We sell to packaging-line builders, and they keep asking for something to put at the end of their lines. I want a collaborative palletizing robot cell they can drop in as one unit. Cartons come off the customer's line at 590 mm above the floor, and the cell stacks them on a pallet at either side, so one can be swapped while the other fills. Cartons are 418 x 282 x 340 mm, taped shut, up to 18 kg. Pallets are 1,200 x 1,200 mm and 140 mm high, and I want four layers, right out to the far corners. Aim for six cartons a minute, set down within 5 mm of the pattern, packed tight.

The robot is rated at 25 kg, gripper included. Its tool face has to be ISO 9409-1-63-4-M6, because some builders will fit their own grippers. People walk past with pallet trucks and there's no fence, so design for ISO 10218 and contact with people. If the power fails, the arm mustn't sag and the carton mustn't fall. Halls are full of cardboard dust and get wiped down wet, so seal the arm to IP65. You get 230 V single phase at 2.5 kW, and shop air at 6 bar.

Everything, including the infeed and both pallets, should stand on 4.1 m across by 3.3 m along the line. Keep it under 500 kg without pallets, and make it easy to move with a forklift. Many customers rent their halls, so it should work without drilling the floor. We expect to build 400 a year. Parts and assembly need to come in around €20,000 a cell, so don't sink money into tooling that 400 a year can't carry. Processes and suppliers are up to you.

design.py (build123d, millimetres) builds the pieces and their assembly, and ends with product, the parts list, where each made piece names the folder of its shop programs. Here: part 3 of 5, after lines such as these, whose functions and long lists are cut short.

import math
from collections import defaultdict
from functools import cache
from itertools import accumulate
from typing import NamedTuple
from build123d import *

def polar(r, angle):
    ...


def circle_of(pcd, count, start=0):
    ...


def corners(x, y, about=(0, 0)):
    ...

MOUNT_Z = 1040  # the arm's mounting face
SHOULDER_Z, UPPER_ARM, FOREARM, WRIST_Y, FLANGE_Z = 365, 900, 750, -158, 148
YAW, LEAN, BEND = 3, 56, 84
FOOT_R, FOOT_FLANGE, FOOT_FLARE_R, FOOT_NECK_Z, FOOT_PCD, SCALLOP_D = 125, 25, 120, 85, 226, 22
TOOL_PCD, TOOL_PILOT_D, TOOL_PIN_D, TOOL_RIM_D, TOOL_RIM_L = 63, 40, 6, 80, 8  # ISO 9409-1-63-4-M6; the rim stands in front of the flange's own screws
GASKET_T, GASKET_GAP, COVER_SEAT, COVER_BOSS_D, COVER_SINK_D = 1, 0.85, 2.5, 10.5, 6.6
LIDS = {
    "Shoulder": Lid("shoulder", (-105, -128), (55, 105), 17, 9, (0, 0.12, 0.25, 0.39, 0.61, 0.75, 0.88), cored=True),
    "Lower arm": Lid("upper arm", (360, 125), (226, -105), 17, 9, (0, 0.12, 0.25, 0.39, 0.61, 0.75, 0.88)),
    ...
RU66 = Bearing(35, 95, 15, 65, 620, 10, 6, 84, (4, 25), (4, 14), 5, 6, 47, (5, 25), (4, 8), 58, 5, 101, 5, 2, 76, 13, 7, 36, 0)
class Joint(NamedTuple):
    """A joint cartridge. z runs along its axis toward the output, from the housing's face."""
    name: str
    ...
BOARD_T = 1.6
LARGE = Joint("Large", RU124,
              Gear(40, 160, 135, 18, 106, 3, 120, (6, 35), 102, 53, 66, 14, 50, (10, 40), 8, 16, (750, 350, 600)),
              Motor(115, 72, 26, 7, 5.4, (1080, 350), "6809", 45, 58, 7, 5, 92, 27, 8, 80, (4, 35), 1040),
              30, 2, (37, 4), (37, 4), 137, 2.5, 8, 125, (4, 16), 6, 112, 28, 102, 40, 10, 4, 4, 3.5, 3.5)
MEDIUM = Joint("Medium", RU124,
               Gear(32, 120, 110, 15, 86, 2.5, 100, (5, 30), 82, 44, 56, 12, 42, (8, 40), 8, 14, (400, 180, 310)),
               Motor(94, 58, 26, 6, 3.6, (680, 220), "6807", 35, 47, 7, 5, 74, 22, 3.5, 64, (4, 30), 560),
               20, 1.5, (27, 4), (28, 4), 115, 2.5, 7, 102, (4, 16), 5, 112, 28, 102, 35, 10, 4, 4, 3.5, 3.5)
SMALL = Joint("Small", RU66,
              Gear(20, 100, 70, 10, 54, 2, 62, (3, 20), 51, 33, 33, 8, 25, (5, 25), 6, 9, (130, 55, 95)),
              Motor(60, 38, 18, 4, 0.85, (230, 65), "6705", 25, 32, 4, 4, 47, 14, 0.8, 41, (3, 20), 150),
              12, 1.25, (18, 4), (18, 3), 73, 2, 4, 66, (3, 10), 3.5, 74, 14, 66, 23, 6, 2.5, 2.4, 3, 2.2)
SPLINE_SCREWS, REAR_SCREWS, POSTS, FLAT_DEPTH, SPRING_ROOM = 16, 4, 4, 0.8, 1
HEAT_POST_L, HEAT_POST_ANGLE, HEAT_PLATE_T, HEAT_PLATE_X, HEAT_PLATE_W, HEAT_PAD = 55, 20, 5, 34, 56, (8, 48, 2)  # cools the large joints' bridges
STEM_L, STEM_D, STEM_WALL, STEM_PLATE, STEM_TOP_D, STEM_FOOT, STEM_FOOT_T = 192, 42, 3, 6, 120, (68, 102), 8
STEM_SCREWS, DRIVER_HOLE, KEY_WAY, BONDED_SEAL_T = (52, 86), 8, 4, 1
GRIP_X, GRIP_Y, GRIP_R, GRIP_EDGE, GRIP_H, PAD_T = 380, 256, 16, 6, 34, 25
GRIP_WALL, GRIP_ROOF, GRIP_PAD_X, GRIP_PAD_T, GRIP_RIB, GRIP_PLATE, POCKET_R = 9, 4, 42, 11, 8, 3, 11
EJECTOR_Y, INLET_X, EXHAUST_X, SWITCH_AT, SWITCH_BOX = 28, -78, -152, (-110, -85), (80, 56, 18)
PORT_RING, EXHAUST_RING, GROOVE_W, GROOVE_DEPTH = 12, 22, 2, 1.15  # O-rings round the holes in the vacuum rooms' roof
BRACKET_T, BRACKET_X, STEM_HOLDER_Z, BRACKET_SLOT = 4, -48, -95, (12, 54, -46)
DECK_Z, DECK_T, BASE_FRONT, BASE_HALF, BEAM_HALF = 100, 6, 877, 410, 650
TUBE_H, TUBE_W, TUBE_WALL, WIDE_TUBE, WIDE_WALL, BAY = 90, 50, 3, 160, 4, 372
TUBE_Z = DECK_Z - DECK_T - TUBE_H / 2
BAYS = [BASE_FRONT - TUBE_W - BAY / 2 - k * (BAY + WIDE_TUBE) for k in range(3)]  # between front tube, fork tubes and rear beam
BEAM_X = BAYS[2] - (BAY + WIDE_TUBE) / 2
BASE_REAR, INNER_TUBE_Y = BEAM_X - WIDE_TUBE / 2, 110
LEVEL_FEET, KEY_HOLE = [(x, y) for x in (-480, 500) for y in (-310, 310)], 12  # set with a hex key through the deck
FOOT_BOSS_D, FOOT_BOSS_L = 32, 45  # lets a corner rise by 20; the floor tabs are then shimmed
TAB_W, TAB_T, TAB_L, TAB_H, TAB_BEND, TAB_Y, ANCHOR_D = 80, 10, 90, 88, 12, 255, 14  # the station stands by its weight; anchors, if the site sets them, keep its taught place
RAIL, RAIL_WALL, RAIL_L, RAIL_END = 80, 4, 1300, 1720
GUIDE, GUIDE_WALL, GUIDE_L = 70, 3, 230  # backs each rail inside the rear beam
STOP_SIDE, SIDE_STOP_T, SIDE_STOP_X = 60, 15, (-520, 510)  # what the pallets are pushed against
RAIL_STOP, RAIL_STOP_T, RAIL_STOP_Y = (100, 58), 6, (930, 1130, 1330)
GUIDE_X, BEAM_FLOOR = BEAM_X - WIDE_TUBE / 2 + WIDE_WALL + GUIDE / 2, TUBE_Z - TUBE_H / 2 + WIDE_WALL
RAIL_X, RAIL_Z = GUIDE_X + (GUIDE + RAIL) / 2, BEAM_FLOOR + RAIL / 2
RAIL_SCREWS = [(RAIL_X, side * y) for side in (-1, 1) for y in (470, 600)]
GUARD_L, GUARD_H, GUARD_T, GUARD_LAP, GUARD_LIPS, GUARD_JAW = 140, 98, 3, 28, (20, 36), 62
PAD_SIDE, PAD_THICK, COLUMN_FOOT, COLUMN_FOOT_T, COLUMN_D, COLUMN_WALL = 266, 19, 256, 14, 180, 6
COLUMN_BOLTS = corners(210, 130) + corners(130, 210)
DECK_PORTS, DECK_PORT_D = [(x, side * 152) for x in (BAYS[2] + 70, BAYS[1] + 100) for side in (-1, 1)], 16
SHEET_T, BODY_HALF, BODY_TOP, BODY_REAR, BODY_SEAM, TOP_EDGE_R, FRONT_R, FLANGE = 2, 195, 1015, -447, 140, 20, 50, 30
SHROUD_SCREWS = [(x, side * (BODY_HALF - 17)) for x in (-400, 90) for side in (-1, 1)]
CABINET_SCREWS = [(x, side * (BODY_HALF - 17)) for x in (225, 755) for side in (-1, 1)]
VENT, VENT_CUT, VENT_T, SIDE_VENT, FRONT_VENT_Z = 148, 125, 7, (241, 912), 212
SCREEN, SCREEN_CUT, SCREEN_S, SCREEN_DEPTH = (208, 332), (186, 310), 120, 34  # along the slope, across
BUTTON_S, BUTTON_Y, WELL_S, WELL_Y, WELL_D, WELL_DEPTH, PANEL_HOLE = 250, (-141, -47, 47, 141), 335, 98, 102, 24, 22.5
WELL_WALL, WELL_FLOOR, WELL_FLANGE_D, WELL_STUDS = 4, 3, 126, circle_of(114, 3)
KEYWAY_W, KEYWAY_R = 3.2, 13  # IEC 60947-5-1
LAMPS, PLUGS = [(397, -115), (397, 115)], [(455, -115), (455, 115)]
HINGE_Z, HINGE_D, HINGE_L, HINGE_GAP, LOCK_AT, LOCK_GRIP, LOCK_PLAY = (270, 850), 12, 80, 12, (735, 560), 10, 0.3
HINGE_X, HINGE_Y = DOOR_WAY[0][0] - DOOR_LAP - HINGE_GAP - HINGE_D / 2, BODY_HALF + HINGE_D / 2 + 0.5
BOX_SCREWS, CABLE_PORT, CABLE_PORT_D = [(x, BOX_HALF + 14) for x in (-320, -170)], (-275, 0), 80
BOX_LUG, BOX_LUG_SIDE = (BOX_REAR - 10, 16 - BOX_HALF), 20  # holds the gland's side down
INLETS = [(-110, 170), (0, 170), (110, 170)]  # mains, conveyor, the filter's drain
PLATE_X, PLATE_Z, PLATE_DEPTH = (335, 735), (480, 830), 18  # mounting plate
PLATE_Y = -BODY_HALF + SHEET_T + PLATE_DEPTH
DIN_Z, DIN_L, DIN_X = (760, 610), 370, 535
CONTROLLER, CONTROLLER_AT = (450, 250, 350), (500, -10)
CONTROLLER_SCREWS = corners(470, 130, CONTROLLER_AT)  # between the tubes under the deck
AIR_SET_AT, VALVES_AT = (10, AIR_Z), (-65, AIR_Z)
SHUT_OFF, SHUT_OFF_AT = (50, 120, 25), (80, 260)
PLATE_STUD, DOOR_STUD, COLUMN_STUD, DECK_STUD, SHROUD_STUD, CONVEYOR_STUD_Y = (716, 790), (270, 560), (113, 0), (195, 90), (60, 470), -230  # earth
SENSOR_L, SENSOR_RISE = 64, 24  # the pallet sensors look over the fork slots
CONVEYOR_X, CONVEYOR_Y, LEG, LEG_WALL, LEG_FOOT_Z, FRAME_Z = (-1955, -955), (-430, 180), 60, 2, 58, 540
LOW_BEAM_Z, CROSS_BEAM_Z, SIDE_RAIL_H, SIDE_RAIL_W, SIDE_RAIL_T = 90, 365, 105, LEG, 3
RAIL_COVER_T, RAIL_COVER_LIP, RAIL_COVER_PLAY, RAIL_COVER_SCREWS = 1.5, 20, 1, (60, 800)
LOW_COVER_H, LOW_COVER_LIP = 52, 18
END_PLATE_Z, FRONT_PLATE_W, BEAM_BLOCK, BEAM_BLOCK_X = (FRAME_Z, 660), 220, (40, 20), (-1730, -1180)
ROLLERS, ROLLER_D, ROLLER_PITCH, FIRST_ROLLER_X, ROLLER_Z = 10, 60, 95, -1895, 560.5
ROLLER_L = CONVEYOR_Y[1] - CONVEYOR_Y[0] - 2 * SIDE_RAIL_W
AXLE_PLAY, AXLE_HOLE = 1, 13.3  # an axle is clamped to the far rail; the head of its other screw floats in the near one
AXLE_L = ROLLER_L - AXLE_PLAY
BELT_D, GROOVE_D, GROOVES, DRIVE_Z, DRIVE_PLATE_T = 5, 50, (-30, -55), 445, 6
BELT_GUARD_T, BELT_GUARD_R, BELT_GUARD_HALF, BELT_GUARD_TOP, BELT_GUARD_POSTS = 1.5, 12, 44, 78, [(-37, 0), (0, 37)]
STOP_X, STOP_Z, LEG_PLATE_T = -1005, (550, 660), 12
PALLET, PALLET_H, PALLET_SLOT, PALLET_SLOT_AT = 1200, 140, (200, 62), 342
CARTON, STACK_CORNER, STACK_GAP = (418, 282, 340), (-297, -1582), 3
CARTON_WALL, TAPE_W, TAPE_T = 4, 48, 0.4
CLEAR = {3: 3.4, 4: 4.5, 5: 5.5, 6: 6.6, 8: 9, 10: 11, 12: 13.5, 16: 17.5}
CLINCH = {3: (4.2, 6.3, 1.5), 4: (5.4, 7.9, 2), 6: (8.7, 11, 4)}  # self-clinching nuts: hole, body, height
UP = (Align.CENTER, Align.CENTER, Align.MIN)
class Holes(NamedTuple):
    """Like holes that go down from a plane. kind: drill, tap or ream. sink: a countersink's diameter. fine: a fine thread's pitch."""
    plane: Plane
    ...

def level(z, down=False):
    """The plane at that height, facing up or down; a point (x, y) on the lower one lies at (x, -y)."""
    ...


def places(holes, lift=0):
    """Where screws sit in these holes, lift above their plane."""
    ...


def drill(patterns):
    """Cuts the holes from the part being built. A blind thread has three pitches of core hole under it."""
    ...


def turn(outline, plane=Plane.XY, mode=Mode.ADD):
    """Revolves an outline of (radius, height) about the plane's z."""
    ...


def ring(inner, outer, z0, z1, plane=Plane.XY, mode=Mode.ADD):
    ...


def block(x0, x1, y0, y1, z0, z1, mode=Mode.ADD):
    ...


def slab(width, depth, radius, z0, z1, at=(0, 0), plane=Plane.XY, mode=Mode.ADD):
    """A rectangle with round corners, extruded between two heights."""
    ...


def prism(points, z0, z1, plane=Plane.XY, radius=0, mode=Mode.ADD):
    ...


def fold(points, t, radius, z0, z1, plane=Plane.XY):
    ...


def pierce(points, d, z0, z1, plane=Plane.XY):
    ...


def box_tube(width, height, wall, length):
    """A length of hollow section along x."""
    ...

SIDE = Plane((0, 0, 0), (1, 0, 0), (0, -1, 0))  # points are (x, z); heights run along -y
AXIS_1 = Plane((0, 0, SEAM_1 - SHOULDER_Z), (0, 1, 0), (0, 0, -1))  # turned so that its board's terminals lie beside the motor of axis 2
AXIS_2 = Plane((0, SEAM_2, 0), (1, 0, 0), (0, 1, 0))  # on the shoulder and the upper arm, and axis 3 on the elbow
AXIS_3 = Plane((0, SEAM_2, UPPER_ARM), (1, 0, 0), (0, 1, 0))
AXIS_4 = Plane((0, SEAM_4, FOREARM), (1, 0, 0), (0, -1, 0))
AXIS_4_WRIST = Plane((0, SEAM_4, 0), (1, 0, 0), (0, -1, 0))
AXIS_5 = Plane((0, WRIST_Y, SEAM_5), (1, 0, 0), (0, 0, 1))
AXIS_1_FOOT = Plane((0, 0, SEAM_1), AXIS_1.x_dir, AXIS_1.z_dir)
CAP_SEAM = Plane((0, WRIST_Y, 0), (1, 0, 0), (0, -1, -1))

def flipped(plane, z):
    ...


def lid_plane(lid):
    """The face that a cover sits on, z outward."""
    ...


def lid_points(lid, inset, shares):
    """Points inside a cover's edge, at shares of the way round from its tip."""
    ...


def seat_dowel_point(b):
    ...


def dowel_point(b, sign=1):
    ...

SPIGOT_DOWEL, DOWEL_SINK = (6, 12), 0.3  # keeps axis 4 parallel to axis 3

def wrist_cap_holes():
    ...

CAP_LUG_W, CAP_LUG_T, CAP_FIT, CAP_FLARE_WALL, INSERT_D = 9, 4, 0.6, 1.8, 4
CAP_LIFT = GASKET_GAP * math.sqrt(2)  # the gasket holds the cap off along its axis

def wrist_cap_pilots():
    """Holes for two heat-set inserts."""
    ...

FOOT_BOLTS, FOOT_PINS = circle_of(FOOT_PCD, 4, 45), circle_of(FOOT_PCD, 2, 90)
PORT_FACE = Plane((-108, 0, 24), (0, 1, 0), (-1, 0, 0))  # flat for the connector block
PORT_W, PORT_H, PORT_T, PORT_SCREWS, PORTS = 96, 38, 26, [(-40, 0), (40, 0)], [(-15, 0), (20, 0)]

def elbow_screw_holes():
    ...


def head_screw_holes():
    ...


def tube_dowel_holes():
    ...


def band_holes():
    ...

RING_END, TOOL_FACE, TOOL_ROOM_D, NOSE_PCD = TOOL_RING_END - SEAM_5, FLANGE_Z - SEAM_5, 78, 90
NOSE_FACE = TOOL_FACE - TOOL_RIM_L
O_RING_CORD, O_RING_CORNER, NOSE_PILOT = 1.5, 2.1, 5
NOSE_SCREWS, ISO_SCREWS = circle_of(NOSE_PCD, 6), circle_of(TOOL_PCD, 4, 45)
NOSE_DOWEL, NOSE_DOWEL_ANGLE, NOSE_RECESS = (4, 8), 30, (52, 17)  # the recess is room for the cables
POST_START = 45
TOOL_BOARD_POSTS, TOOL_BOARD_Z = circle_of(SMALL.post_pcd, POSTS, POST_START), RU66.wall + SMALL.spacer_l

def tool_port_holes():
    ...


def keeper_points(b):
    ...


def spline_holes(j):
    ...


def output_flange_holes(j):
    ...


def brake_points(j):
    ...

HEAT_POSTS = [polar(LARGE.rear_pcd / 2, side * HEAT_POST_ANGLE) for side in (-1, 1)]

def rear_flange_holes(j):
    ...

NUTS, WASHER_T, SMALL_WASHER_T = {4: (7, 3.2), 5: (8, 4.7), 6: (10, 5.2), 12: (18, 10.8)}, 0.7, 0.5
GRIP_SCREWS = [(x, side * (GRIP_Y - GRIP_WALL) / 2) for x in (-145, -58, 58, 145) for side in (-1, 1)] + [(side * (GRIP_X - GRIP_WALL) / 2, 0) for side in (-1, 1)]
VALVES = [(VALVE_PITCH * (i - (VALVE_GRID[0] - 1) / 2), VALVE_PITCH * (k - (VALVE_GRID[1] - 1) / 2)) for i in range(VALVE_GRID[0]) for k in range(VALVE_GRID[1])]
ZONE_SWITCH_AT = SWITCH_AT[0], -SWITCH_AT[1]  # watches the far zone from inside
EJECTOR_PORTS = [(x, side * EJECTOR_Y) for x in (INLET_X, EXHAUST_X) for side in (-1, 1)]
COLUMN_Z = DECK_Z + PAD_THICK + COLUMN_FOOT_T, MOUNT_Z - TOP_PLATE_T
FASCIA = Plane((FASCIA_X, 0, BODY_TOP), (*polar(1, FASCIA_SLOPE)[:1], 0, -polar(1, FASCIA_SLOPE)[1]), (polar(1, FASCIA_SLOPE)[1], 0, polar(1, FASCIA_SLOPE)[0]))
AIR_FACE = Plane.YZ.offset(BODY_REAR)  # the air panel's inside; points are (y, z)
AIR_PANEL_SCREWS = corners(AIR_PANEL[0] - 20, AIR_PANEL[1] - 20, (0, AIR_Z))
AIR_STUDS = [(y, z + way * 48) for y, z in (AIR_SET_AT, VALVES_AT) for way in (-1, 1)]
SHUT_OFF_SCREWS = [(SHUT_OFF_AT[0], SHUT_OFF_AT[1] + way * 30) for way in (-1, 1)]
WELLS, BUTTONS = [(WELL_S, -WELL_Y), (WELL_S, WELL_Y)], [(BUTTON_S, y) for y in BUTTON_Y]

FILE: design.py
def make_hose_box_lug():
    with BuildPart() as part:
        slab(BOX_LUG_SIDE, BOX_LUG_SIDE, 2, 0, SHEET_T)
        pierce([(0, 0)], CLEAR[4], 0, SHEET_T)
    return part.part


DIN_SCREWS = [(DIN_X + side * (DIN_L / 2 - 10), z) for z in DIN_Z for side in (-1, 1)]
PLATE_FACE = Plane((0, PLATE_Y, 0), (-1, 0, 0), (0, 1, 0))  # points are (-x, z)


def mounting_plate_holes():
    return [Holes(PLATE_FACE, [(-x, z) for x, z in DIN_SCREWS], CLINCH[4][0], SHEET_T)]


def make_mounting_plate():
    (x0, x1), y = PLATE_X, PLATE_Y - SHEET_T / 2
    with BuildPart() as part:
        fold([(x0, PLATE_Y - PLATE_DEPTH), (x0, y), (x1, y), (x1, PLATE_Y - PLATE_DEPTH)], SHEET_T, SHEET_T, *PLATE_Z)
        drill(mounting_plate_holes())
    return part.part


SCREEN_SCREWS = corners(100, 100)  # VESA MIS-D 100
SCREEN_BRACKET, SCREEN_BRACKET_T, JACK_SCREWS = (120, 344), 3, corners(80, 328)


def screen_bracket_holes():
    return [Holes(level(SCREEN_BRACKET_T), JACK_SCREWS, CLINCH[4][0], SCREEN_BRACKET_T)]


def make_screen_bracket():
    """Lies on the screen's back; four jack screws bear on the fascia and draw the bezel down on it."""
    with BuildPart() as part:
        slab(*SCREEN_BRACKET, 6, 0, SCREEN_BRACKET_T)
        pierce(SCREEN_SCREWS, CLEAR[4], 0, SCREEN_BRACKET_T)
        drill(screen_bracket_holes())
    return part.part


# ---------------------------------------------------------------- bought parts of the cabinet
def screen_holes():
    return [Holes(level(-SCREEN_DEPTH, down=True), SCREEN_SCREWS, 4, 9, "tap")]


def make_screen():
    with BuildPart() as part:
        slab(*SCREEN, 6, 0, 3)
        slab(166, 294, 1, 2.6, 3, mode=Mode.SUBTRACT)
        slab(SCREEN_CUT[0] - 1, SCREEN_CUT[1] - 1, 3, -SCREEN_DEPTH, 0)
        drill(screen_holes())
    return part.part


PANEL_D, PANEL_L, PANEL_PITCH = 22, 16, 1.5
PANEL_HEADS = {  # what stands before the panel, as (radius, height)
    "button": [(12.5, 0), (12.5, 2, 0.8), (9.5, 2), (9.5, 4, 0.8), (0, 4)],
    "port": [(15, 0), (15, 9, 2), (0, 9)],
    "stop": [(15, 0), (15, 10), (11, 10), (11, 18), (20, 18), (20, 25), (15, 29), (0, 31)],
    "isolator": [(31, 0), (31, 6), (27, 8), (27, 16, 2), (0, 16)],
    "lamp": [(26, 0), (26, 22), (24, 23), (24, 54), (0, 54)],
    "gland": [(14, 0), (14, 6), (12, 6), (12, 24, 3), (6.5, 24)],
}


def make_panel_unit(kind):
    head = PANEL_HEADS[kind]
    with BuildPart() as part:
        turn([(head[-1][0], -PANEL_L), (PANEL_D / 2, -PANEL_L), (PANEL_D / 2, 0), *head])
        if kind in ("isolator", "stop"):
            block(PANEL_D / 2 - 1, KEYWAY_R - 0.2, 0.1 - KEYWAY_W / 2, KEYWAY_W / 2 - 0.1, 0.5 - WELL_FLOOR, 0)
        if kind == "isolator":
            slab(14, 62, 5, 16, 32)
        if kind == "lamp":
            fillet(part.edges().sort_by(Axis.Z)[-1], 18)
    return part.part


def make_contact_block():
    with BuildPart() as part:
        slab(42, 42, 3, -46, 0)
        ring(0, PANEL_D, -PANEL_L, 0, mode=Mode.SUBTRACT)
    return part.part


def make_hose_gland():
    with BuildPart() as part:
        turn([(15.5, -12), (20, -12), (20, 0), (24, 0), (24, 6), (21, 7), (21, 26, 2), (15.5, 26)])
    return part.part


def barbs(across, t):
    """Two snap barbs that catch behind a sheet."""
    for side in (-1, 1):
        prism([(side * (across / 2 - 1), -t), (side * (across / 2 + 0.7), -t), (side * (across / 2 - 1), -t - 6)], -4, 4, SIDE)


def make_vent(depth):
    with BuildPart() as part:
        slab(VENT, VENT, 4, 0, VENT_T)
        slab(VENT_CUT - 0.4, VENT_CUT - 0.4, 2, -depth, 0)
        slab(VENT_CUT - 3.4, VENT_CUT - 3.4, 1, -depth, 1, mode=Mode.SUBTRACT)
        with GridLocations(0, 9, 1, 14):
            Box(VENT_CUT - 5, 4.5, 2 * VENT_T, mode=Mode.SUBTRACT)
        barbs(VENT_CUT, SHEET_T)
        if depth > VENT_CUT / 4:
            block(-60.8, 60.8, -60.8, 60.8, -depth, 25 - depth)
            ring(44, 114, -depth, 25 - depth, mode=Mode.SUBTRACT)
            block(-60, 60, -2, 2, -depth, 3 - depth)
    return part.part


def make_service_socket():
    with BuildPart() as part:
        slab(32, 26, 2, 0, 2)
        slab(25.6, 19.6, 2, -22, 0)
        slab(22.6, 16.6, 1, -20, 2, mode=Mode.SUBTRACT)
        barbs(26, SHEET_T)
    return part.part


def make_round_socket(d, body, length):
    """A panel socket with the cable's plug in it."""
    with BuildPart() as part:
        turn([(0, -d / 2 - 2), (d / 2, -d / 2 - 2), (d / 2, 0), (body / 2, 0), (body / 2, 0.3 * length), (body / 2 - 1.5, 0.3 * length), (body / 2 - 1.5, length, 1), (0, length)])
    return part.part


def make_tool_button():
    with BuildPart() as part:
        turn([(0, -18), (5, -18), (5, 1.5, 0.8), (0, 1.5)])
    return part.part


def make_controller():
    (x, y, z), screws = CONTROLLER, [(a - CONTROLLER_AT[0], b - CONTROLLER_AT[1]) for a, b in CONTROLLER_SCREWS]
    with BuildPart() as part:
        slab(x, z - SHEET_T, 20, -y / 2, y / 2, (0, (z + SHEET_T) / 2), SIDE)
        block(-x / 2 - 20, x / 2 + 20, -y / 2 + 10, y / 2 - 10, 0, SHEET_T)
        pierce(screws, CLEAR[6], 0, SHEET_T)
    return part.part


def make_din_rail(length):
    """EN 60715 top-hat rail, 35 x 7.5."""
    half = [(13.5, 0), (13.5, 6.5), (17.5, 6.5), (17.5, 7.5), (12.5, 7.5), (12.5, 1)]
    with BuildPart() as part:
        prism(half + [(-y, z) for y, z in half[::-1]], -length / 2, length / 2, Plane.YZ)
        pierce([(side * (length / 2 - 10), 0) for side in (-1, 1)], CLEAR[4], 0, 1)
    return part.part


def make_rail_device(width, height, depth):
    """A unit that clips over the rail's lips."""
    with BuildPart() as part:
        block(-width / 2, width / 2, -height / 2, height / 2, 4, 0.7 * depth)
        block(-width / 2, width / 2, -22, 22, 0.7 * depth, depth)
        half = [(17, 4), (17, 6.5), (17.6, 6.5), (17.6, 7.5)]
        prism(half + [(-y, z) for y, z in half[::-1]], -width / 2, width / 2, Plane.YZ, mode=Mode.SUBTRACT)
    return part.part


def make_shut_off_valve():
    """Takes the shop's air from below and gives it out at its back; its slide locks shut and then vents the station."""
    width, height, depth = SHUT_OFF
    with BuildPart() as part:
        slab(width, height, 3, 0, depth)
        slab(16, 30, 3, depth, depth + 6)
        pierce([(0, z - SHUT_OFF_AT[1]) for _, z in SHUT_OFF_SCREWS], CLEAR[4], 0, depth)
        pierce([(0, 0)], 10, 0, 12)
        pierce([(0, depth / 2)], 18.6, height / 2 - 15, height / 2, SIDE)  # G1/2
    return part.part


def make_air_unit(bowl):
    with BuildPart() as part:
        block(-25, 25, -56, 56, 0, 3)
        block(-28, 28, -36, 36, 3, 62)
        if bowl:
            ring(0, 40, 62, 84)
        pierce([(0, -48), (0, 48)], CLEAR[4], 0, 3)
    return part.part


# ================================================================ conveyor, pallets and cartons
CONVEYOR_L, CONVEYOR_W = CONVEYOR_X[1] - CONVEYOR_X[0], CONVEYOR_Y[1] - CONVEYOR_Y[0]
ROLLER_X = [FIRST_ROLLER_X + k * ROLLER_PITCH for k in range(ROLLERS)]
EYE_X, EYE_SCREWS = STOP_X - 40, [(-12.7, 0), (12.7, 0)]
FRONT_PLATE_H = FRAME_Z - CROSS_BEAM_Z - LEG / 2
LOW_COVER_SCREWS = [(x, LOW_COVER_H + LOW_COVER_LIP - 7) for x in RAIL_COVER_SCREWS]


def make_conveyor_tube(length):
    with BuildPart() as part:
        box_tube(LEG, LEG, LEG_WALL, length)
    return part.part


def side_rail_holes():
    return [Holes(level(SIDE_RAIL_H), [(EYE_X - CONVEYOR_X[0] + x, -SIDE_RAIL_W / 2 + 4) for x, _ in EYE_SCREWS], 3, SIDE_RAIL_T, "tap"),
            Holes(flipped(SIDE, 0), [(x, -z) for x, z in LOW_COVER_SCREWS], 3, SIDE_RAIL_T, "tap")]


def make_side_rail(near):
    """A channel whose web faces the rollers; the near one carries the carton sensor."""
    t, y = SIDE_RAIL_T, -SIDE_RAIL_W if near else SIDE_RAIL_W
    web = math.copysign(t / 2, y)
    with BuildPart() as part:
        fold([(y, t / 2), (web, t / 2), (web, SIDE_RAIL_H - t / 2), (y, SIDE_RAIL_H - t / 2)], t, t, 0, CONVEYOR_L, Plane.YZ)
        pierce([(x - CONVEYOR_X[0], ROLLER_Z - FRAME_Z) for x in ROLLER_X], AXLE_HOLE if near else CLEAR[8], -t, t, SIDE)
        if near:
            drill(side_rail_holes())
        else:
            pierce([(x, y + 8 - RAIL_COVER_LIP) for x in RAIL_COVER_SCREWS], CLEAR[3], SIDE_RAIL_H - t, SIDE_RAIL_H)
    return part.part


def rail_cover_holes():
    return [Holes(level(SIDE_RAIL_T, down=True), [(x, 8 - RAIL_COVER_LIP) for x in RAIL_COVER_SCREWS], CLINCH[3][0], RAIL_COVER_T)]


def make_rail_cover():
    """Closes the far rail over the rollers' screws, and hangs from its upper flange."""
    y, low, high = RAIL_COVER_T / 2, SIDE_RAIL_T + RAIL_COVER_T / 2, SIDE_RAIL_H - SIDE_RAIL_T - RAIL_COVER_T / 2 - RAIL_COVER_PLAY
    with BuildPart() as part:
        fold([(RAIL_COVER_LIP, low), (y, low), (y, high), (RAIL_COVER_LIP, high)], RAIL_COVER_T, RAIL_COVER_T, 0, CONVEYOR_L, Plane.YZ)
        drill(rail_cover_holes())
    return part.part


def make_low_cover():
    """Closes the lower half of the near rail, in that rail's frame."""
    outer, web, top = SHEET_T / 2 - SIDE_RAIL_W, -SIDE_RAIL_T - SHEET_T / 2, LOW_COVER_H - SHEET_T / 2
    with BuildPart() as part:
        fold([(outer, SIDE_RAIL_T + RAIL_COVER_PLAY), (outer, top), (web, top), (web, LOW_COVER_H + LOW_COVER_LIP)], SHEET_T, SHEET_T, 0, CONVEYOR_L, Plane.YZ)
        pierce(LOW_COVER_SCREWS, CLEAR[3], SIDE_RAIL_T, SIDE_RAIL_T + SHEET_T, SIDE)
    return part.part


def make_conveyor_plate(width, height):
    with BuildPart() as part:
        slab(width, height, 2, 0, SHEET_T)
    return part.part


def make_beam_block():
    with BuildPart() as part:
        box_tube(*BEAM_BLOCK, LEG_WALL, LEG)
    return part.part


def make_end_stop():
    t, (z0, z1) = SIDE_RAIL_T, STOP_Z
    with BuildPart() as part:
        fold([(CONVEYOR_X[1], z0 + t / 2), (STOP_X + t / 2, z0 + t / 2), (STOP_X + t / 2, z1 - t / 2), (CONVEYOR_X[1], z1 - t / 2)], t, t, -ROLLER_L / 2, ROLLER_L / 2, SIDE)
    return part.part


DRIVE_SCREWS = corners(62, 62)


def drive_plate_holes():
    return [Holes(level(0, down=True), BELT_GUARD_POSTS, 3, DRIVE_PLATE_T, "tap")]


def make_drive_plate():
    """Stands on the front cross beam; its origin is the motor's axis."""
    front, low = CONVEYOR_X[1] - 5 - ROLLER_X[-1], CROSS_BEAM_Z + LEG / 2 - DRIVE_Z
    with BuildPart() as part:
        prism([(-45, low), (front, low), (front, low + 30), (45, 45), (45, BELT_GUARD_TOP), (-45, BELT_GUARD_TOP)], 0, DRIVE_PLATE_T, radius=3)
        pierce([(0, 0)], 30, 0, DRIVE_PLATE_T)
        pierce(DRIVE_SCREWS, CLEAR[6], 0, DRIVE_PLATE_T)
        drill(drive_plate_holes())
    return part.part


def make_belt_guard():
    """Round the pulley and up to the rollers, in the drive plate's frame. The rollers' belts slip at 40 N and need no guard."""
    x = BELT_GUARD_HALF - BELT_GUARD_T / 2
    with BuildPart() as part:
        fold([(-x, BELT_GUARD_TOP), (-x, -x), (x, -x), (x, BELT_GUARD_TOP)], BELT_GUARD_T, BELT_GUARD_R, -MEDIUM.post_l, -1)
    return part.part


def make_belt_guard_face():
    with BuildPart() as part:
        block(-BELT_GUARD_HALF, BELT_GUARD_HALF, -BELT_GUARD_HALF, BELT_GUARD_TOP, 0, BELT_GUARD_T)
        fillet(part.edges().filter_by(Axis.Z).group_by(Axis.Y)[0], BELT_GUARD_R + BELT_GUARD_T)
        drill([Holes(level(0, down=True), BELT_GUARD_POSTS, CLEAR[3], BELT_GUARD_T)])
    return part.part


def gear_motor_holes():
    return [Holes(level(0), DRIVE_SCREWS, 6, 14, "tap")]


def make_gear_motor():
    with BuildPart() as part:
        slab(80, 80, 6, -70, 0)
        ring(0, 78, -210, -70)
        block(30, 58, -22, 22, -170, -100)
        drill(gear_motor_holes() + [Holes(level(0), [(0, 0)], 12.1, 20)])
    return part.part


PULLEY_Z, PULLEY_HUB_R, PULLEY_HUB_Z, SHAFT_FLAT = 24, 13, 7, 5


def make_motor_shaft():
    with BuildPart() as part:
        ring(0, 11.98, -20, PULLEY_Z + 10)
        block(SHAFT_FLAT, 6, -6, 6, PULLEY_HUB_Z, PULLEY_Z + 10, Mode.SUBTRACT)
    return part.part


def groove(z):
    with Locations((0, 0, z)):
        Torus((GROOVE_D + BELT_D) / 2 + 0.3, BELT_D / 2 + 0.3, mode=Mode.SUBTRACT)
    ring(GROOVE_D + BELT_D + 0.6, ROLLER_D + 2, z - BELT_D / 2 - 0.3, z + BELT_D / 2 + 0.3, mode=Mode.SUBTRACT)


def pulley_holes():
    return [Holes(Plane.YZ.offset(PULLEY_HUB_R), [(0, (PULLEY_HUB_Z + PULLEY_Z - 10) / 2)], 4, PULLEY_HUB_R - SHAFT_FLAT, "tap")]


def make_pulley():
    with BuildPart() as part:
        ring(12, 2 * PULLEY_HUB_R, PULLEY_HUB_Z, PULLEY_Z - 10)
        ring(12, ROLLER_D, PULLEY_Z - 10, PULLEY_Z + 10)
        block(SHAFT_FLAT + 0.02, 7, -4, 4, PULLEY_HUB_Z, PULLEY_Z + 10)
        groove(PULLEY_Z)
        drill(pulley_holes())
    return part.part


def make_roller():
    """The roller's tube with its bearings; z runs from the far rail toward the near one, downward."""
    with BuildPart() as part:
        ring(14.1, ROLLER_D, 4 - ROLLER_L, -4)
        ring(0, ROLLER_D - 3, 24 - ROLLER_L, -75, mode=Mode.SUBTRACT)
        for z in GROOVES:
            groove(z)
    return part.part


def axle_holes():
    return [Holes(level(0), [(0, 0)], 8, 18, "tap"), Holes(level(-AXLE_L, down=True), [(0, 0)], 8, 18, "tap")]


def make_roller_axle():
    with BuildPart() as part:
        turn([(0, 0), (9, 0), (9, -3.9), (7, -3.9), (7, 3.9 - ROLLER_L), (9, 3.9 - ROLLER_L), (9, -AXLE_L), (0, -AXLE_L)])
        drill(axle_holes())
    return part.part


def make_belt(centres):
    r = (GROOVE_D + BELT_D) / 2
    with BuildPart() as part:
        with BuildLine() as path:
            Line((0, -r), (centres, -r))
            ThreePointArc((centres, -r), (centres + r, 0), (centres, r))
            Line((centres, r), (0, r))
            ThreePointArc((0, r), (-r, 0), (0, -r))
        with BuildSketch(Plane((0, -r, 0), z_dir=(1, 0, 0))):
            Circle(BELT_D / 2)
        sweep(path=path.wire())
    return part.part


def make_carton_sensor():
    with BuildPart() as part:
        slab(32, 20, 2, 0, 11)
        pierce(EYE_SCREWS, CLEAR[3], 0, 11)
    return part.part


def make_pallet():
    with BuildPart() as part:
        slab(PALLET, PALLET, 30, 0, PALLET_H)
        for side in (-1, 1):
            middle, (width, height) = side * PALLET_SLOT_AT, PALLET_SLOT
            block(middle - width / 2, middle + width / 2, -PALLET, PALLET, 0, height, Mode.SUBTRACT)
            block(-PALLET, PALLET, middle - width / 2, middle + width / 2, 0, height, Mode.SUBTRACT)
    return part.part


def make_carton():
    """Closed and empty; the flaps dip where they meet under the tape."""
    long, wide, high = CARTON
    with BuildPart() as part:
        Box(long, wide, high, align=UP)
        fillet(part.edges(), CARTON_WALL)
        block(-long, long, -TAPE_W / 2, TAPE_W / 2, 0, high, Mode.SUBTRACT)
        tape_section(TAPE_T)
        block(CARTON_WALL - long / 2, long / 2 - CARTON_WALL, CARTON_WALL - wide / 2, wide / 2 - CARTON_WALL, CARTON_WALL, high - CARTON_WALL, Mode.SUBTRACT)
    return part.part

def tape_section(inset, mode=Mode.ADD):
    long, _, high = CARTON
    slab(long - 2 * inset, high - 2 * inset, CARTON_WALL - inset, -TAPE_W / 2, TAPE_W / 2, (0, high / 2), SIDE, mode)


def make_tape():
    with BuildPart() as part:
        tape_section(0)
        tape_section(TAPE_T, Mode.SUBTRACT)
    return part.part


# ================================================================ where everything stands, and the order of assembly
BASE_1 = Pos(0, 0, MOUNT_Z)
LINK_1 = BASE_1 * Rot(0, 0, YAW) * Pos(0, 0, SHOULDER_Z)
LINK_2 = LINK_1 * Rot(0, -LEAN, 0)
LINK_3 = LINK_2 * Pos(0, 0, UPPER_ARM) * Rot(0, -BEND, 0)
LINK_4 = LINK_3 * Pos(0, 0, FOREARM) * Rot(0, LEAN + BEND - 180, 0)
TOOL = Pos((LINK_4 * Pos(0, WRIST_Y, FLANGE_Z)).position)
LINK_5 = TOOL * Pos(0, 0, TOOL_FACE) * Rot(180, 0, 0)
GRIPPER = TOOL * Pos(0, 0, -STEM_L)
PAD_Z = -GRIP_H - GASKET_GAP - GRIP_PLATE
FLIP, X, Y, Z = Rot(180, 0, 0), Vector(1, 0, 0), Vector(0, 1, 0), Vector(0, 0, 1)


class Drive(NamedTuple):
    """An axis: its cartridge, the frame and body of its housing and of its output, and its ratings."""
    name: str
    joint: Joint
    housing: Location
    housing_body: str
    output: Location
    output_body: str
    carried: bool  # the housing is the link that moves
    limit: float
    angle: float
    rated: float
    peak: float
    speed: float


AXES = [Drive("axis 1", LARGE, LINK_1 * AXIS_1.location, "shoulder", BASE_1 * AXIS_1_FOOT.location, "frame", True, 360, -YAW, 580, 762, 120),
        Drive("axis 2", LARGE, LINK_1 * AXIS_2.location, "shoulder", LINK_2 * AXIS_2.location, "upper arm", False, 360, -LEAN, 580, 762, 120),
        Drive("axis 3", MEDIUM, LINK_3 * AXIS_2.location, "forearm", LINK_2 * AXIS_3.location, "upper arm", True, 170, -BEND, 280, 400, 120),
        Drive("axis 4", SMALL, LINK_3 * AXIS_4.location, "forearm", LINK_4 * AXIS_4_WRIST.location, "wrist", False, 360, 180 - LEAN - BEND, 64, 102, 234),
        Drive("axis 5", SMALL, LINK_4 * AXIS_5.location, "wrist", LINK_5, "tool", False, 360, YAW, 64, 102, 234)]

PLACES, BODIES, JOINS, COUPLES, DRIVES = defaultdict(list), defaultdict(list, frame=[]), [], [], []


def point(at, *local):
    return [round(v, 3) for v in (at * Pos(*local)).position]


def heading(at, way):
    return [round(v, 6) for v in (at * Pos(way)).position - at.position]


def join(kind, copy, *others):
    JOINS.extend([copy, other, kind] for other in others)


class Bench:
    """Steps of assembly. Places and ways are given in the bench's frame."""

    def __init__(self, frame=Location(), body="frame"):
        self.frame, self.body, self.steps = frame, body, []

    def on(self, frame, body=None):
        """The same steps, continued in another frame."""
        other = Bench(frame, body or self.body)
        other.steps = self.steps
        return other

    def place(self, name, at=Location(), body=None):
        PLACES[name].append(self.frame * at)
        BODIES[body or self.body].append(copy := f"{name}-{len(PLACES[name])}")
        return copy

    def step(self, copies, way, travel):
        self.steps.append({"put": copies, "from": heading(self.frame, way), "travel": travel} if self.steps else {"put": copies})
        return copies

    def put(self, name, at=Location(), way=Z, travel=150, body=None):
        return self.step([self.place(name, at, body)], way, travel)[0]

    def along(self, copies, *moves):
        """Copies that come by several straight moves, given from their place outward."""
        self.steps.append({"put": copies, "path": [heading(self.frame, move) for move in moves]})

    def each(self, name, seats, travel=60, sign=1):
        """Copies that each come along their own z."""
        ways = defaultdict(list)
        copies = [self.place(name, at) for at in seats]
        for copy, at in zip(copies, seats):
            ways[tuple(round(v, 5) + 0 for v in heading(at, Z * sign))].append(copy)
        for way, some in ways.items():
            self.step(some, Vector(way), travel)
        return copies

    def screws(self, size, seats, kind="Cap screw", travel=None):
        return self.each(f"{kind} M{size[0]}x{size[1]}", seats, travel or size[1] + 15)

    def wound(self, name, at=Location()):
        self.steps.append({"put": [copy := self.place(name, at)], "in_place": "wound"})
        return copy

    def group(self, name, bench, way=Z, travel=300):
        self.steps.append({"group": name, "steps": bench.steps})
        first = all("group" in step for step in self.steps)
        self.steps.append({"put": ["@" + name]} if first else {"put": ["@" + name], "from": heading(self.frame, way), "travel": travel})


def flat(points, z, turn_=Location()):
    return [Pos(x, y, z) * turn_ for x, y in points]


def cartridge(axis):
    """Builds a joint from its motor housing outward."""
    j, b, g, m, size = axis.joint, axis.joint.bearing, axis.joint.gear, axis.joint.motor, axis.joint.name
    ring_size, spin, dowel = "Small" if j is SMALL else "Large", axis.name + " rotor", "Dowel {}x{}".format(*b.dowel)
    bench, rotor, sensor = Bench(axis.housing, axis.housing_body), Bench(axis.housing, spin), Bench(axis.housing, axis.housing_body)
    out, flange = bench.on(axis.output, axis.output_body), Bench(axis.output, axis.output_body)

    housing = bench.put(f"{size} motor housing")
    stator = bench.put(f"{size} stator", way=-Z, travel=60)
    shaft = rotor.put(f"{size} rotor shaft")
    magnets = rotor.put(f"{size} rotor", way=-Z, travel=90)
    outers = []
    for z, way in ((j.room, Z), (j.ball_2 - m.ball_w, -Z)):
        inner, outer = rotor.step([rotor.place(f"{size} ball bearing inner ring", Pos(0, 0, z)),
                                   rotor.place(f"{size} ball bearing outer ring", Pos(0, 0, z), axis.housing_body)], way, 60)
        join("press", inner, shaft)
        outers.append(outer)
    end = Pos(0, 0, j.ring_1 - j.ring_t)
    steady = rotor.step([rotor.place(f"{size} tube bearing inner ring", end, axis.output_body), rotor.place(f"{size} tube bearing outer ring", end)], -Z, 20)
    join("press", rotor.put(f"{size} tube seal", travel=20), shaft)
    bench.group(spin, rotor, -Z, 130)
    bench.put(f"{size} wave spring", way=-Z, travel=60)
    bench.put(f"{size} rear flange", way=-Z, travel=60)
    bench.screws(j.rear_screw, places(rear_flange_holes(j)[0]))
    _, disc = bench.step([bench.place(f"{size} brake"), bench.place(f"{size} brake disc", body=spin)], -Z, 50)
    bench.screws(m.brake_screw, places(Holes(level(j.brake_back, down=True), brake_points(j), 0, 0)))
    motor_ring = bench.put(f"{size} motor encoder ring", way=-Z, travel=20, body=spin)
    seal = bench.put(f"{size} shaft seal", travel=40)
    _, cup, wave = bench.step([bench.place(f"{size} circular spline"), out.place(f"{size} flexspline"), bench.place(f"{size} wave generator", body=spin)], Z, 40)
    ring_ = sensor.put(f"{size} torque sensor")
    join("glue", sensor.put(f"{size} strain gauges", way=-Z, travel=30), ring_)
    join("press", sensor.put(dowel, Pos(*seat_dowel_point(b)[0], b.seat - b.dowel[1] / 2), -Z, 20), ring_)
    bench.group(axis.name + " sensor", sensor, Z, 60)
    bench.screws(g.screw, places(spline_holes(j)), travel=80)
    bench.step([bench.place(f"{ring_size} crossed roller outer ring"), out.place(f"{ring_size} crossed roller inner ring")], Z, 30)
    bench.screws(b.keeper_screw, flat(keeper_points(b), b.proud - b.sunk))
    tube = out.put(f"{size} cable tube", travel=200)  # its bond in the flange sets while its bearing lines it up
    hub_ = flange.put(f"{size} output flange")
    join("press", flange.put(dowel, Pos(*dowel_point(b)[0], b.face - b.dowel[1] / 2), travel=20), hub_)
    bench.group(axis.name + " output", flange, Z, 40)
    out.screws(g.boss_screw, places(output_flange_holes(j)[0]))
    sleeve = out.put(f"{size} cable sleeve", travel=200)
    output_ring = out.put(f"{size} output encoder ring", way=-Z, travel=20)
    posts = circle_of(j.post_pcd, POSTS, POST_START)
    bench.each(f"{size} post", flat(posts, j.rear, FLIP))
    bench.put(f"{size} encoder board", way=-Z, travel=30)
    bench.each(f"{ring_size} spacer", flat(posts, j.reader - BOARD_T, FLIP))
    board = bench.put(f"{ring_size} drive board", on_board := Pos(0, 0, j.board) * FLIP, -Z, 30)
    bench.screws((3, 6), flat(posts, j.board - BOARD_T, FLIP))
    join("snap", board, bench.put(f"{ring_size} cable grip", on_board * Rot(0, 0, 0 if axis.carried else 180), -Z, 20))
    if j is LARGE:
        bench.each("Heat post", [Pos(x, y, j.rear) * FLIP * Rot(0, 0, 30 - math.copysign(HEAT_POST_ANGLE, y)) for x, y in HEAT_POSTS])
        cooler = Bench(axis.housing * Pos(0, 0, j.rear - HEAT_POST_L) * FLIP, axis.housing_body)
        join("glue", cooler.put("Heat plate"), cooler.put("Heat pad", way=-Z, travel=20))
        bench.group(axis.name + " heat plate", cooler, -Z, 30)
        bench.screws((5, 12), flat(HEAT_POSTS, j.rear - HEAT_POST_L - HEAT_PLATE_T, FLIP))

    join("glue", housing, stator, outers[0])
    join("glue", shaft, magnets, motor_ring, wave, disc, steady[1])
    join("glue", tube, hub_, sleeve, output_ring, steady[0])
    join("press", housing, seal)
    COUPLES.append({"follows": spin, "drive": axis.name, "ratio": g.ratio if axis.carried else -g.ratio, "between": [wave, cup], "unit": True})
    DRIVES.append({"joint": axis.name, "by": [stator, magnets], "rated": axis.rated, "peak": axis.peak, "speed": axis.speed, "brake": True})
    return bench


def install(bench, axis, housing):
    """Slides a cartridge into its housing, screws it to the ledge and seals it."""
    b, there = axis.joint.bearing, bench.on(axis.housing, axis.housing_body)
    there.group(axis.name, cartridge(axis), Z, 200)
    there.screws(b.outer_screw, flat(circle_of(b.outer_pcd, b.outer_count), b.proud - b.sunk))
    join("press", there.put("Small face seal" if b is RU66 else "Large face seal", travel=30), housing)


def couple_link(bench, axis):
    b, out = axis.joint.bearing, bench.on(axis.output, axis.output_body)
    if b.washer_t:
        out.put("Hub ring", Pos(0, 0, b.wall), travel=30)
    out.screws(b.inner_screw, flat(circle_of(b.inner_pcd, b.inner_count), b.wall + b.washer_t))


def close_cover(bench, name, link, body):
    lid = LIDS[name]
    there = bench.on(link * lid_plane(lid).location, body)
    there.put(f"{name} gasket", Pos(0, 0, (GASKET_GAP - GASKET_T) / 2))
    there.put(f"{name} cover")
    there.screws((3, 8), flat(lid_points(lid, lid.inset, lid.screws), GASKET_GAP + COVER_SEAT), "Button screw", 70)


def panel_unit(bench, name, at, t=SHEET_T, nut="Panel nut M22", travel=60):
    bench.each(name, [at], travel)
    bench.each(nut, [at * Pos(0, 0, -t)], 30, -1)


SENSOR_TUBES = [Pos(x, side * (BASE_HALF - TUBE_W / 2), TUBE_Z) * Rot(0, 0, 90 + 90 * side) for x in BAYS[1:] for side in (-1, 1)]
EARTH = {"column": Pos(*COLUMN_STUD, COLUMN_Z[0]), "plate": PLATE_FACE.location * Pos(-PLATE_STUD[0], PLATE_STUD[1]), "door": SIDE.offset(-BODY_HALF).location * Pos(*DOOR_STUD),
         "deck": Pos(*DECK_STUD, DECK_Z), "shroud": Plane.YZ.offset(BODY_REAR + SHEET_T).location * Pos(*SHROUD_STUD),
         "conveyor": Pos(CONVEYOR_X[1] - LEG / 2, CONVEYOR_STUD_Y, CROSS_BEAM_Z + LEG / 2)}


def earth_stud(bench, name, sheet):
    join("weld", *bench.each("Earth stud", [EARTH[name]]), sheet)
    bench.each("Toothed washer", [EARTH[name] * Pos(0, 0, 3)], 20)
    bench.each("Nut M6", [EARTH[name] * Pos(0, 0, 3 + WASHER_T)], 20)


def hood_nuts(bench, screws, near, far):
    for sheet, side in ((near, -1), (far, 1)):
        join("press", sheet, *bench.each("Clinch nut M6", flat([(x, y) for x, y in screws if y * side > 0], DECK_Z + SHEET_T), 20))


def build_base(main):
    base, across = Bench(), Rot(0, 0, 90)
    deck = base.put("Deck", Pos(0, 0, DECK_Z - DECK_T))
    tubes = [("Front tube", Pos(BASE_FRONT - TUBE_W / 2, 0, TUBE_Z) * across), ("Rear beam", Pos(BEAM_X, 0, TUBE_Z) * across)]
    tubes += [("Fork tube", Pos(x - (BAY + WIDE_TUBE) / 2, 0, TUBE_Z) * across) for x in BAYS[:2]]
    tubes += [("Corner tube", Pos(BAYS[0] + TUBE_W / 2, side * (BASE_HALF - TUBE_W / 2), TUBE_Z) * Rot(90 + 90 * side, 0, 0)) for side in (-1, 1)]
    tubes += [("Inner tube", Pos(BAYS[1], side * INNER_TUBE_Y, TUBE_Z)) for side in (-1, 1)]
    welded = [base.put(name, at, -Z) for name, at in tubes + [("Sensor tube", at) for at in SENSOR_TUBES]]
    join("weld", deck, *welded, *[base.put("Foot boss", at, -Z) for at in flat(LEVEL_FEET, DECK_Z - DECK_T - FOOT_BOSS_L)], base.put("Column pad", Pos(0, 0, DECK_Z)))
    for tube, x, angle in ((welded[0], BASE_FRONT, 0), (welded[1], BASE_REAR, 180)):
        join("weld", tube, *[base.put("Floor tab", Pos(x, y, 0) * Rot(0, 0, angle), X * polar(1, angle)[0]) for y in (-TAB_Y, TAB_Y)])
    for side, corner, rear in ((-1, welded[4], welded[-2]), (1, welded[5], welded[-1])):
        join("weld", welded[1], base.put("Rail guide", Pos(GUIDE_X, side * (BEAM_HALF - GUIDE_L / 2), BEAM_FLOOR + GUIDE / 2) * across, Y * side, 260))
        for tube, x in zip((rear, corner), SIDE_STOP_X):
            join("weld", tube, *base.each("Side stop", [Plane((x, side * BASE_HALF, TUBE_Z), X, Y * side).location]))
    join("snap", deck, *base.each("Grommet", flat(DECK_PORTS, DECK_Z)))
    earth_stud(base, "deck", deck)
    base.each("Base levelling foot", flat(LEVEL_FEET, 0), 40, -1)
    base.each("Pallet sensor", [at * SIDE.offset(TUBE_W / 2).location * Pos(0, SENSOR_RISE) for at in SENSOR_TUBES], 80)
    main.group("base", base)

    for side in (-1, 1):
        rail = Bench(Pos(RAIL_X, side * RAIL_END, 0) * Rot(0, 0, 90 * side))
        tube, guard = rail.put("Locator rail", Pos(-RAIL_L / 2, 0, RAIL_Z)), Pos(-GUARD_LAP, 0, RAIL_Z + RAIL / 2)
        join("weld", tube, rail.put("Rail foot", way=X), tray := rail.put("Guard tray", guard))
        join("weld", tube, *rail.each("Rail stop", [Plane((y - RAIL_END, -side * RAIL / 2, RAIL_Z), X, Y * -side).location for y in RAIL_STOP_Y]))
        cheeks = [rail.put("Guard cheek", guard * Pos(0, y, GUARD_T) * Rot(90, 0, 0)) for y in (RAIL / 2, GUARD_T - RAIL / 2)]
        join("weld", tray, *cheeks)
        join("weld", rail.put("Guard roof", guard * Pos(0, 0, GUARD_H) * FLIP), *cheeks)
        main.group(f"rail {side}", rail, Y * side, 260)
    main.screws((6, 16), flat(RAIL_SCREWS, RAIL_Z + RAIL / 2 + 16))

    column = Bench()
    foot = column.put("Column foot", Pos(0, 0, DECK_Z + PAD_THICK))
    join("weld", column.put("Column"), foot, top := column.put("Column top plate", Pos(0, 0, COLUMN_Z[1])))
    earth_stud(column, "column", foot)
    join("press", top, *column.each("Dowel 8x20", flat(FOOT_PINS, MOUNT_Z - 10)))
    main.group("column", column)
    for x, y in COLUMN_BOLTS:
        main.along([main.place("Cap screw M12x30", Pos(x, y, COLUMN_Z[0]))], 40 * Z, Vector(x, y))

    shroud = Bench()
    sheet = shroud.put("Shroud")
    join("press", sheet, *shroud.each("Clinch nut M4", flat(BOX_SCREWS + [BOX_LUG], BODY_TOP - SHEET_T, FLIP)))
    join("weld", sheet, far := shroud.put("Shroud side", way=Y))
    hood_nuts(shroud, SHROUD_SCREWS, sheet, far)
    join("weld", rear := shroud.put("Shroud wall", AIR_FACE.location, -X), sheet, far)
    join("press", rear, *shroud.on(AIR_FACE.location).each("Clinch nut M4", flat(AIR_PANEL_SCREWS, SHEET_T), 20))
    earth_stud(shroud, "shroud", rear)
    for y, z in INLETS:
        panel_unit(shroud, "Inlet gland", Plane((BODY_REAR, y, z), z_dir=-X).location)
    main.group("shroud", shroud, Z, 1000)
    main.screws((6, 16), flat(SHROUD_SCREWS, DECK_Z - DECK_T, FLIP))

    air = Bench(AIR_FACE.location)
    panel = air.put("Air panel")
    join("press", panel, *air.each("Clinch nut M4", flat(SHUT_OFF_SCREWS, 0), 20))
    join("weld", panel, *air.each("Weld stud", flat(AIR_STUDS, 0), 20))
    air.put("Filter regulator", Pos(*AIR_SET_AT))
    air.put("Valve block", Pos(*VALVES_AT))
    air.each("Nut M4", flat(AIR_STUDS, 3), 20)
    air.put("Shut-off valve", Pos(*SHUT_OFF_AT, -SHEET_T) * Rot(0, 180, 0), -Z)
    air.screws((4, 30), flat(SHUT_OFF_SCREWS, -SHEET_T - SHUT_OFF[2], FLIP))
    main.group("air set", air, -X, 100)
    main.on(AIR_FACE.location).screws((4, 8), flat(AIR_PANEL_SCREWS, -SHEET_T, FLIP), "Button screw")


DEVICES = [  # name, rail, place along it, width, height, depth
    ("Circuit breaker", 0, 395, 36, 90, 75), ("Power supply", 0, 450, 60, 125, 120), ("Safety relay", 0, 510, 45, 100, 115), ("Contactor", 0, 562, 55, 100, 100),
    ("Contactor", 0, 619, 55, 100, 100), ("Terminal blocks", 0, 676, 56, 60, 48), ("IO module", 1, 420, 90, 100, 75), ("Conveyor inverter", 1, 508, 72, 140, 125),
    ("DC breaker", 1, 612, 36, 90, 75)]


def build_cabinet(main):
    main.put("Robot controller", Pos(*CONTROLLER_AT, DECK_Z), travel=400)
    main.screws((6, 8), flat(CONTROLLER_SCREWS, DECK_Z + SHEET_T))
    box = Bench()
    hood_ = box.put("Cabinet hood")
    join("weld", hood_, far := box.put("Cabinet side", way=Y))
    hood_nuts(box, CABINET_SCREWS, hood_, far)
    tray = Bench()
    plate = tray.put("Mounting plate")
    join("press", plate, *tray.each("Clinch nut M4", [PLATE_FACE.location * Pos(-x, z, -SHEET_T) * FLIP for x, z in DIN_SCREWS]))
    box.group("mounting plate", tray, X, 500)
    hinges = [box.place("Hinge pin half", Pos(HINGE_X, HINGE_Y, z)) for z in HINGE_Z]
    box.step(hinges, Y, 50)
    front = box.put("Cabinet front", way=X)
    wall = box.put("Cabinet wall", Plane.YZ.offset(BODY_SEAM).location, -X)
    join("weld", hood_, plate, front, wall)
    join("weld", far, front, wall, *hinges)
    join("weld", fascia := box.put("Fascia", FASCIA.location, FASCIA.z_dir), hood_, far, front)
    earth_stud(box, "plate", plate)

    panel = box.on(FASCIA.location)
    studs = [(x + u, y + v) for x, y in WELLS for u, v in WELL_STUDS]
    join("weld", fascia, *panel.each("Weld stud", flat(studs, -SHEET_T, FLIP), 20))
    screen, bracket = box.on(FASCIA.location * Pos(SCREEN_S, 0)), Bench(FASCIA.location * Pos(SCREEN_S, 0, -SCREEN_DEPTH))
    screen.put("Touchscreen")
    join("press", bracket.put("Screen bracket", Pos(0, 0, -SCREEN_BRACKET_T)), *bracket.each("Clinch nut M4", flat(JACK_SCREWS, 0), 20))
    screen.group("screen bracket", bracket, -Z, 50)
    screen.screws((4, 10), flat(SCREEN_SCREWS, -SCREEN_DEPTH - SCREEN_BRACKET_T, FLIP))
    screen.screws((4, 40), flat(JACK_SCREWS, -SHEET_T - 40, FLIP), "Set screw")
    panel.each("Switch well", flat(WELLS, 0), 40, -1)
    panel.each("Toothed washer M4", flat(studs, -SHEET_T - WELL_FLOOR, FLIP), 20)  # they bite through the anodising and earth the wells
    panel.each("Nut M4", flat(studs, -SHEET_T - WELL_FLOOR - SMALL_WASHER_T, FLIP), 20)
    for name, at in zip(("USB port", "Push button", "Push button", "Push button"), flat(BUTTONS, 0)):
        panel_unit(panel, name, at)
    for name, block_, at in zip(("Emergency stop button", "Isolator handle"), ("Stop contact block", "Isolator switch"), flat(WELLS, 0)):
        panel_unit(panel, name, at * Pos(0, 0, -WELL_DEPTH), WELL_FLOOR, block_)
    for at in flat(LAMPS, BODY_TOP):
        panel_unit(box, "Signal lamp", at)
    box.screws((6, 10), flat(PLUGS, BODY_TOP), "Button screw")
    box.each("Nut M6", flat(PLUGS, BODY_TOP - SHEET_T, FLIP))
    join("snap", hood_, *box.each("Exhaust filter", [SIDE.offset(BODY_HALF).location * Pos(*SIDE_VENT)]))
    join("snap", front, *box.each("Filter fan", [Plane.YZ.offset(BASE_FRONT).location * Pos(0, FRONT_VENT_Z)], 90))

    wiring = box.on(PLATE_FACE.location)
    rails = [wiring.put("Long mounting rail", Pos(-DIN_X, z)) for z in DIN_Z]
    wiring.screws((4, 8), [Pos(-x, z, 1) for x, z in DIN_SCREWS])
    for name, rail, x, *_ in DEVICES:
        join("snap", wiring.put(name, Pos(-x, DIN_Z[rail])), rails[rail])
    main.group("cabinet", box, Z, 950)
    main.screws((6, 16), flat(CABINET_SCREWS, DECK_Z - DECK_T, FLIP))

    door = Bench(body="door")
    leaf = door.put("Door", SIDE.offset(-BODY_HALF - SHEET_T).location)
    join("weld", leaf, *door.step([door.place("Hinge socket half", Pos(HINGE_X, HINGE_Y, z)) for z in HINGE_Z], Y, 50))
    earth_stud(door, "door", leaf)
    lock = door.on(LOCK.location)
    lock.step([lock.place("Lock body"), lock.place("Lock handle", body="lock")], Z, 40)
    lock.put("Panel nut M22", Pos(0, 0, -SHEET_T), -Z, 30)
    tongue = door.on(LOCK.location, "lock")
    tongue.put("Lock tongue", way=-Z, travel=30)
    tongue.screws((5, 8), [Pos(0, 0, -17) * FLIP], "Button screw")
    main.steps.append({"group": "door", "steps": door.steps})
    main.along(["@door"], 37 * Z, -(LOCK_GRIP + 1) * X, 100 * Y)


LOCK = Plane((LOCK_AT[0], BODY_HALF + SHEET_T, LOCK_AT[1]), X, Y)


def build_arm(main):
    one, two, three, four, five = AXES
    shoulder = Bench(LINK_1, "shoulder")
    housing = shoulder.put("Shoulder housing")
    install(shoulder, one, housing)
    install(shoulder, two, housing)
    foot = shoulder.on(BASE_1, "frame")
    casting = foot.put("Foot", way=-Z, travel=40)
    couple_link(shoulder, one)
    join("press", foot.put("Foot end cap", way=-Z, travel=30), casting)
    port = foot.on(BASE_1 * PORT_FACE.offset(GASKET_GAP).location)
    port.put("Port gasket", Pos(0, 0, -(GASKET_GAP + GASKET_T) / 2))
    port.put("Connector block")
    port.screws((5, 30), flat(PORT_SCREWS, PORT_T - 6))
    for name, at in zip(("Power socket", "Signal socket"), flat(PORTS, PORT_T)):
        port.put(name, at)
    main.group("shoulder", shoulder, Z, 100)
    for x, y in FOOT_BOLTS:
        main.along([main.place("Cap screw M12x45", Pos(x, y, MOUNT_Z + FOOT_FLANGE))], 48 * Z, Vector(x, y))

    main.on(LINK_2, "upper arm").put("Upper arm", way=Y, travel=60)
    couple_link(main, two)

    forearm = Bench(LINK_3, "forearm")
    install(forearm, three, elbow := forearm.put("Elbow housing"))
    tube = forearm.put("Forearm tube", travel=60)
    forearm.screws((6, 16), [h.plane.location * Pos(0, 0, -0.4) for h in elbow_screw_holes()], "Countersunk screw")
    dowels = [h.plane.location * Pos(0, 0, -DOWEL_SINK - SPIGOT_DOWEL[1]) for h in tube_dowel_holes()]
    join("press", *forearm.each("Dowel 6x12", dowels[:1], 20), tube, elbow)
    join("glue", tube, forearm.put("Red ring", travel=400), forearm.put("Bright band", travel=400))
    forearm.screws((3, 8), [h.plane.location * Pos(0, 0, -0.1) for h in band_holes()], "Countersunk screw")
    head = forearm.put("Forearm head", travel=60)
    forearm.screws((5, 12), [h.plane.location * Pos(0, 0, -0.5) for h in head_screw_holes()], "Countersunk screw")
    join("press", *forearm.each("Dowel 6x12", dowels[1:], 20), tube, head)
    join("glue", tube, elbow, head)  # retaining compound takes up the spigots' play and seals them and their screws
    install(forearm, four, head)
    main.on(LINK_3).group("forearm", forearm, -Y, 60)
    couple_link(main, three)

    wrist = main.on(LINK_4, "wrist")
    housing = wrist.put("Wrist housing", way=-Y, travel=40)
    couple_link(main, four)
    install(main, five, housing)
    tool = main.on(LINK_5, "tool")
    ring_ = tool.put("Tool ring", travel=40)
    couple_link(main, five)
    ports = [h.plane.location for h in tool_port_holes()]
    tool.each("Guiding button", ports[:-1])
    tool.each("Tool socket", ports[-1:])
    tool.each("Small spacer", flat(TOOL_BOARD_POSTS, RU66.wall))
    tool.put("Tool board", Pos(0, 0, TOOL_BOARD_Z), travel=40)
    tool.screws((3, 6), flat(TOOL_BOARD_POSTS, TOOL_BOARD_Z + BOARD_T))
    join("press", ring_, tool.put("Dowel 4x8", Pos(*polar(NOSE_PCD / 2, NOSE_DOWEL_ANGLE), RING_END - NOSE_DOWEL[1] / 2), travel=20))
    nose = Bench(LINK_5, "tool")
    nose.put("Tool flange")
    nose.put("O-ring", Pos(0, 0, RING_END - 0.45 * O_RING_CORD), -Z, 20)
    tool.group("tool flange", nose, Z, 40)
    tool.screws((5, 16), flat(NOSE_SCREWS, NOSE_FACE - 6))

    for name, link, body in (("Shoulder", LINK_1, "shoulder"), ("Lower arm", LINK_2, "upper arm"), ("Upper arm", LINK_2, "upper arm"),
                             ("Elbow", LINK_3, "forearm"), ("Forearm", LINK_3, "forearm")):
        close_cover(main, name, link, body)
    join("glue", wrist.put("Wrist cap gasket", CAP_SEAM.location * Pos(0, 0, (GASKET_GAP - GASKET_T) / 2), -Z), housing)
    cap = Bench(LINK_4 * Pos(0, 0, -CAP_LIFT), "wrist")
    join("press", cap.put("Wrist cap"), *cap.each("Insert M3x4", [h.plane.location * Pos(0, 0, -CAP_FIT) for h in wrist_cap_pilots()], 15))  # knurled and melted in
    wrist.group("wrist cap", cap, -Z, 150)
    wrist.screws((3, 8), [h.plane.location * Pos(0, 0, -0.1) for h in wrist_cap_holes()], "Countersunk screw")


def build_gripper(main):
    stem = Bench(TOOL, "tool")
    flange = stem.put("Stem flange")
    join("weld", stem.put("Stem tube", way=-Z), flange, stem.put("Stem foot", Pos(0, 0, -STEM_L), -Z))
    join("press", flange, stem.put("Dowel 6x12", Pos(TOOL_PCD / 2, 0, -STEM_PLATE)))
    tool = main.on(TOOL, "tool")
    tool.group("stem", stem, -Z, 40)
    bracket = Bench(TOOL, "tool")
    bracket.put("Hose bracket", Pos(0, 0, -STEM_PLATE))
    bracket.put("End holder", END_HOLDER_AT, -X)
    bracket.screws((5, 12), [Plane((BRACKET_X + BRACKET_T / 2, 0, STEM_HOLDER_Z), z_dir=X).location])
    tool.group("hose bracket", bracket, -X, 150)
    tool.screws((6, 16), [Pos(x, y, -STEM_PLATE - BRACKET_T * (x < 0)) * FLIP for x, y in ISO_SCREWS])

    head, middle = Bench(GRIPPER, "tool"), GROOVE_DEPTH / 2
    head.put("Gripper body")

    def sealed(name, at, way, *rings):
        """A unit with its O-rings laid in their grooves."""
        unit = Bench(GRIPPER * at, "tool")
        unit.put(name)
        for o_ring, x, z in rings:
            unit.put(o_ring, Pos(x, 0, z), Z * -math.copysign(1, z), 20)
        head.group(f"{name.lower()} {len(PLACES[name])}", unit, way, 60)

    for at in flat([(0, -EJECTOR_Y), (0, EJECTOR_Y)], -GRIP_ROOF):
        sealed("Ejector", at, -Z, ("Port O-ring", INLET_X, -middle), ("Exhaust O-ring", EXHAUST_X, -middle))
    for name, at, way in [*(("Air fitting", at, Z) for at in flat(EJECTOR_PORTS[:2], 0)), ("Vacuum switch", Pos(*SWITCH_AT), Z), ("Zone switch", Pos(*ZONE_SWITCH_AT, -GRIP_ROOF) * FLIP, -Z)]:
        sealed(name, at, way, ("Port O-ring", 0, middle))
    head.each("Silencer", flat(EJECTOR_PORTS[2:], 0))
    head.each("Panel nut M10", [Pos(*SWITCH_AT, -GRIP_ROOF), Pos(*ZONE_SWITCH_AT) * FLIP], 30, -1)
    tool.group("gripper", head, -Z, 60)
    under = main.on(GRIPPER, "tool")
    under.each("Bonded seal", flat(corners(*STEM_SCREWS), -GRIP_PAD_T, FLIP))
    under.screws((6, 20), flat(corners(*STEM_SCREWS), -GRIP_PAD_T - BONDED_SEAL_T, FLIP))
    under.put("Gripper gasket", Pos(0, 0, -GRIP_H - (GASKET_GAP + GASKET_T) / 2), -Z)
    plate = Bench(GRIPPER * Pos(0, 0, PAD_Z), "tool")
    join("press", sheet := plate.put("Valve plate"), *plate.each("Check valve", flat(VALVES, 0), 20, -1))
    under.group("valve plate", plate, -Z, 60)
    under.screws((3, 10), flat(GRIP_SCREWS, PAD_Z + 0.09, FLIP), "Countersunk screw")
    join("glue", sheet, under.put("Foam pad", Pos(0, 0, PAD_Z), -Z))
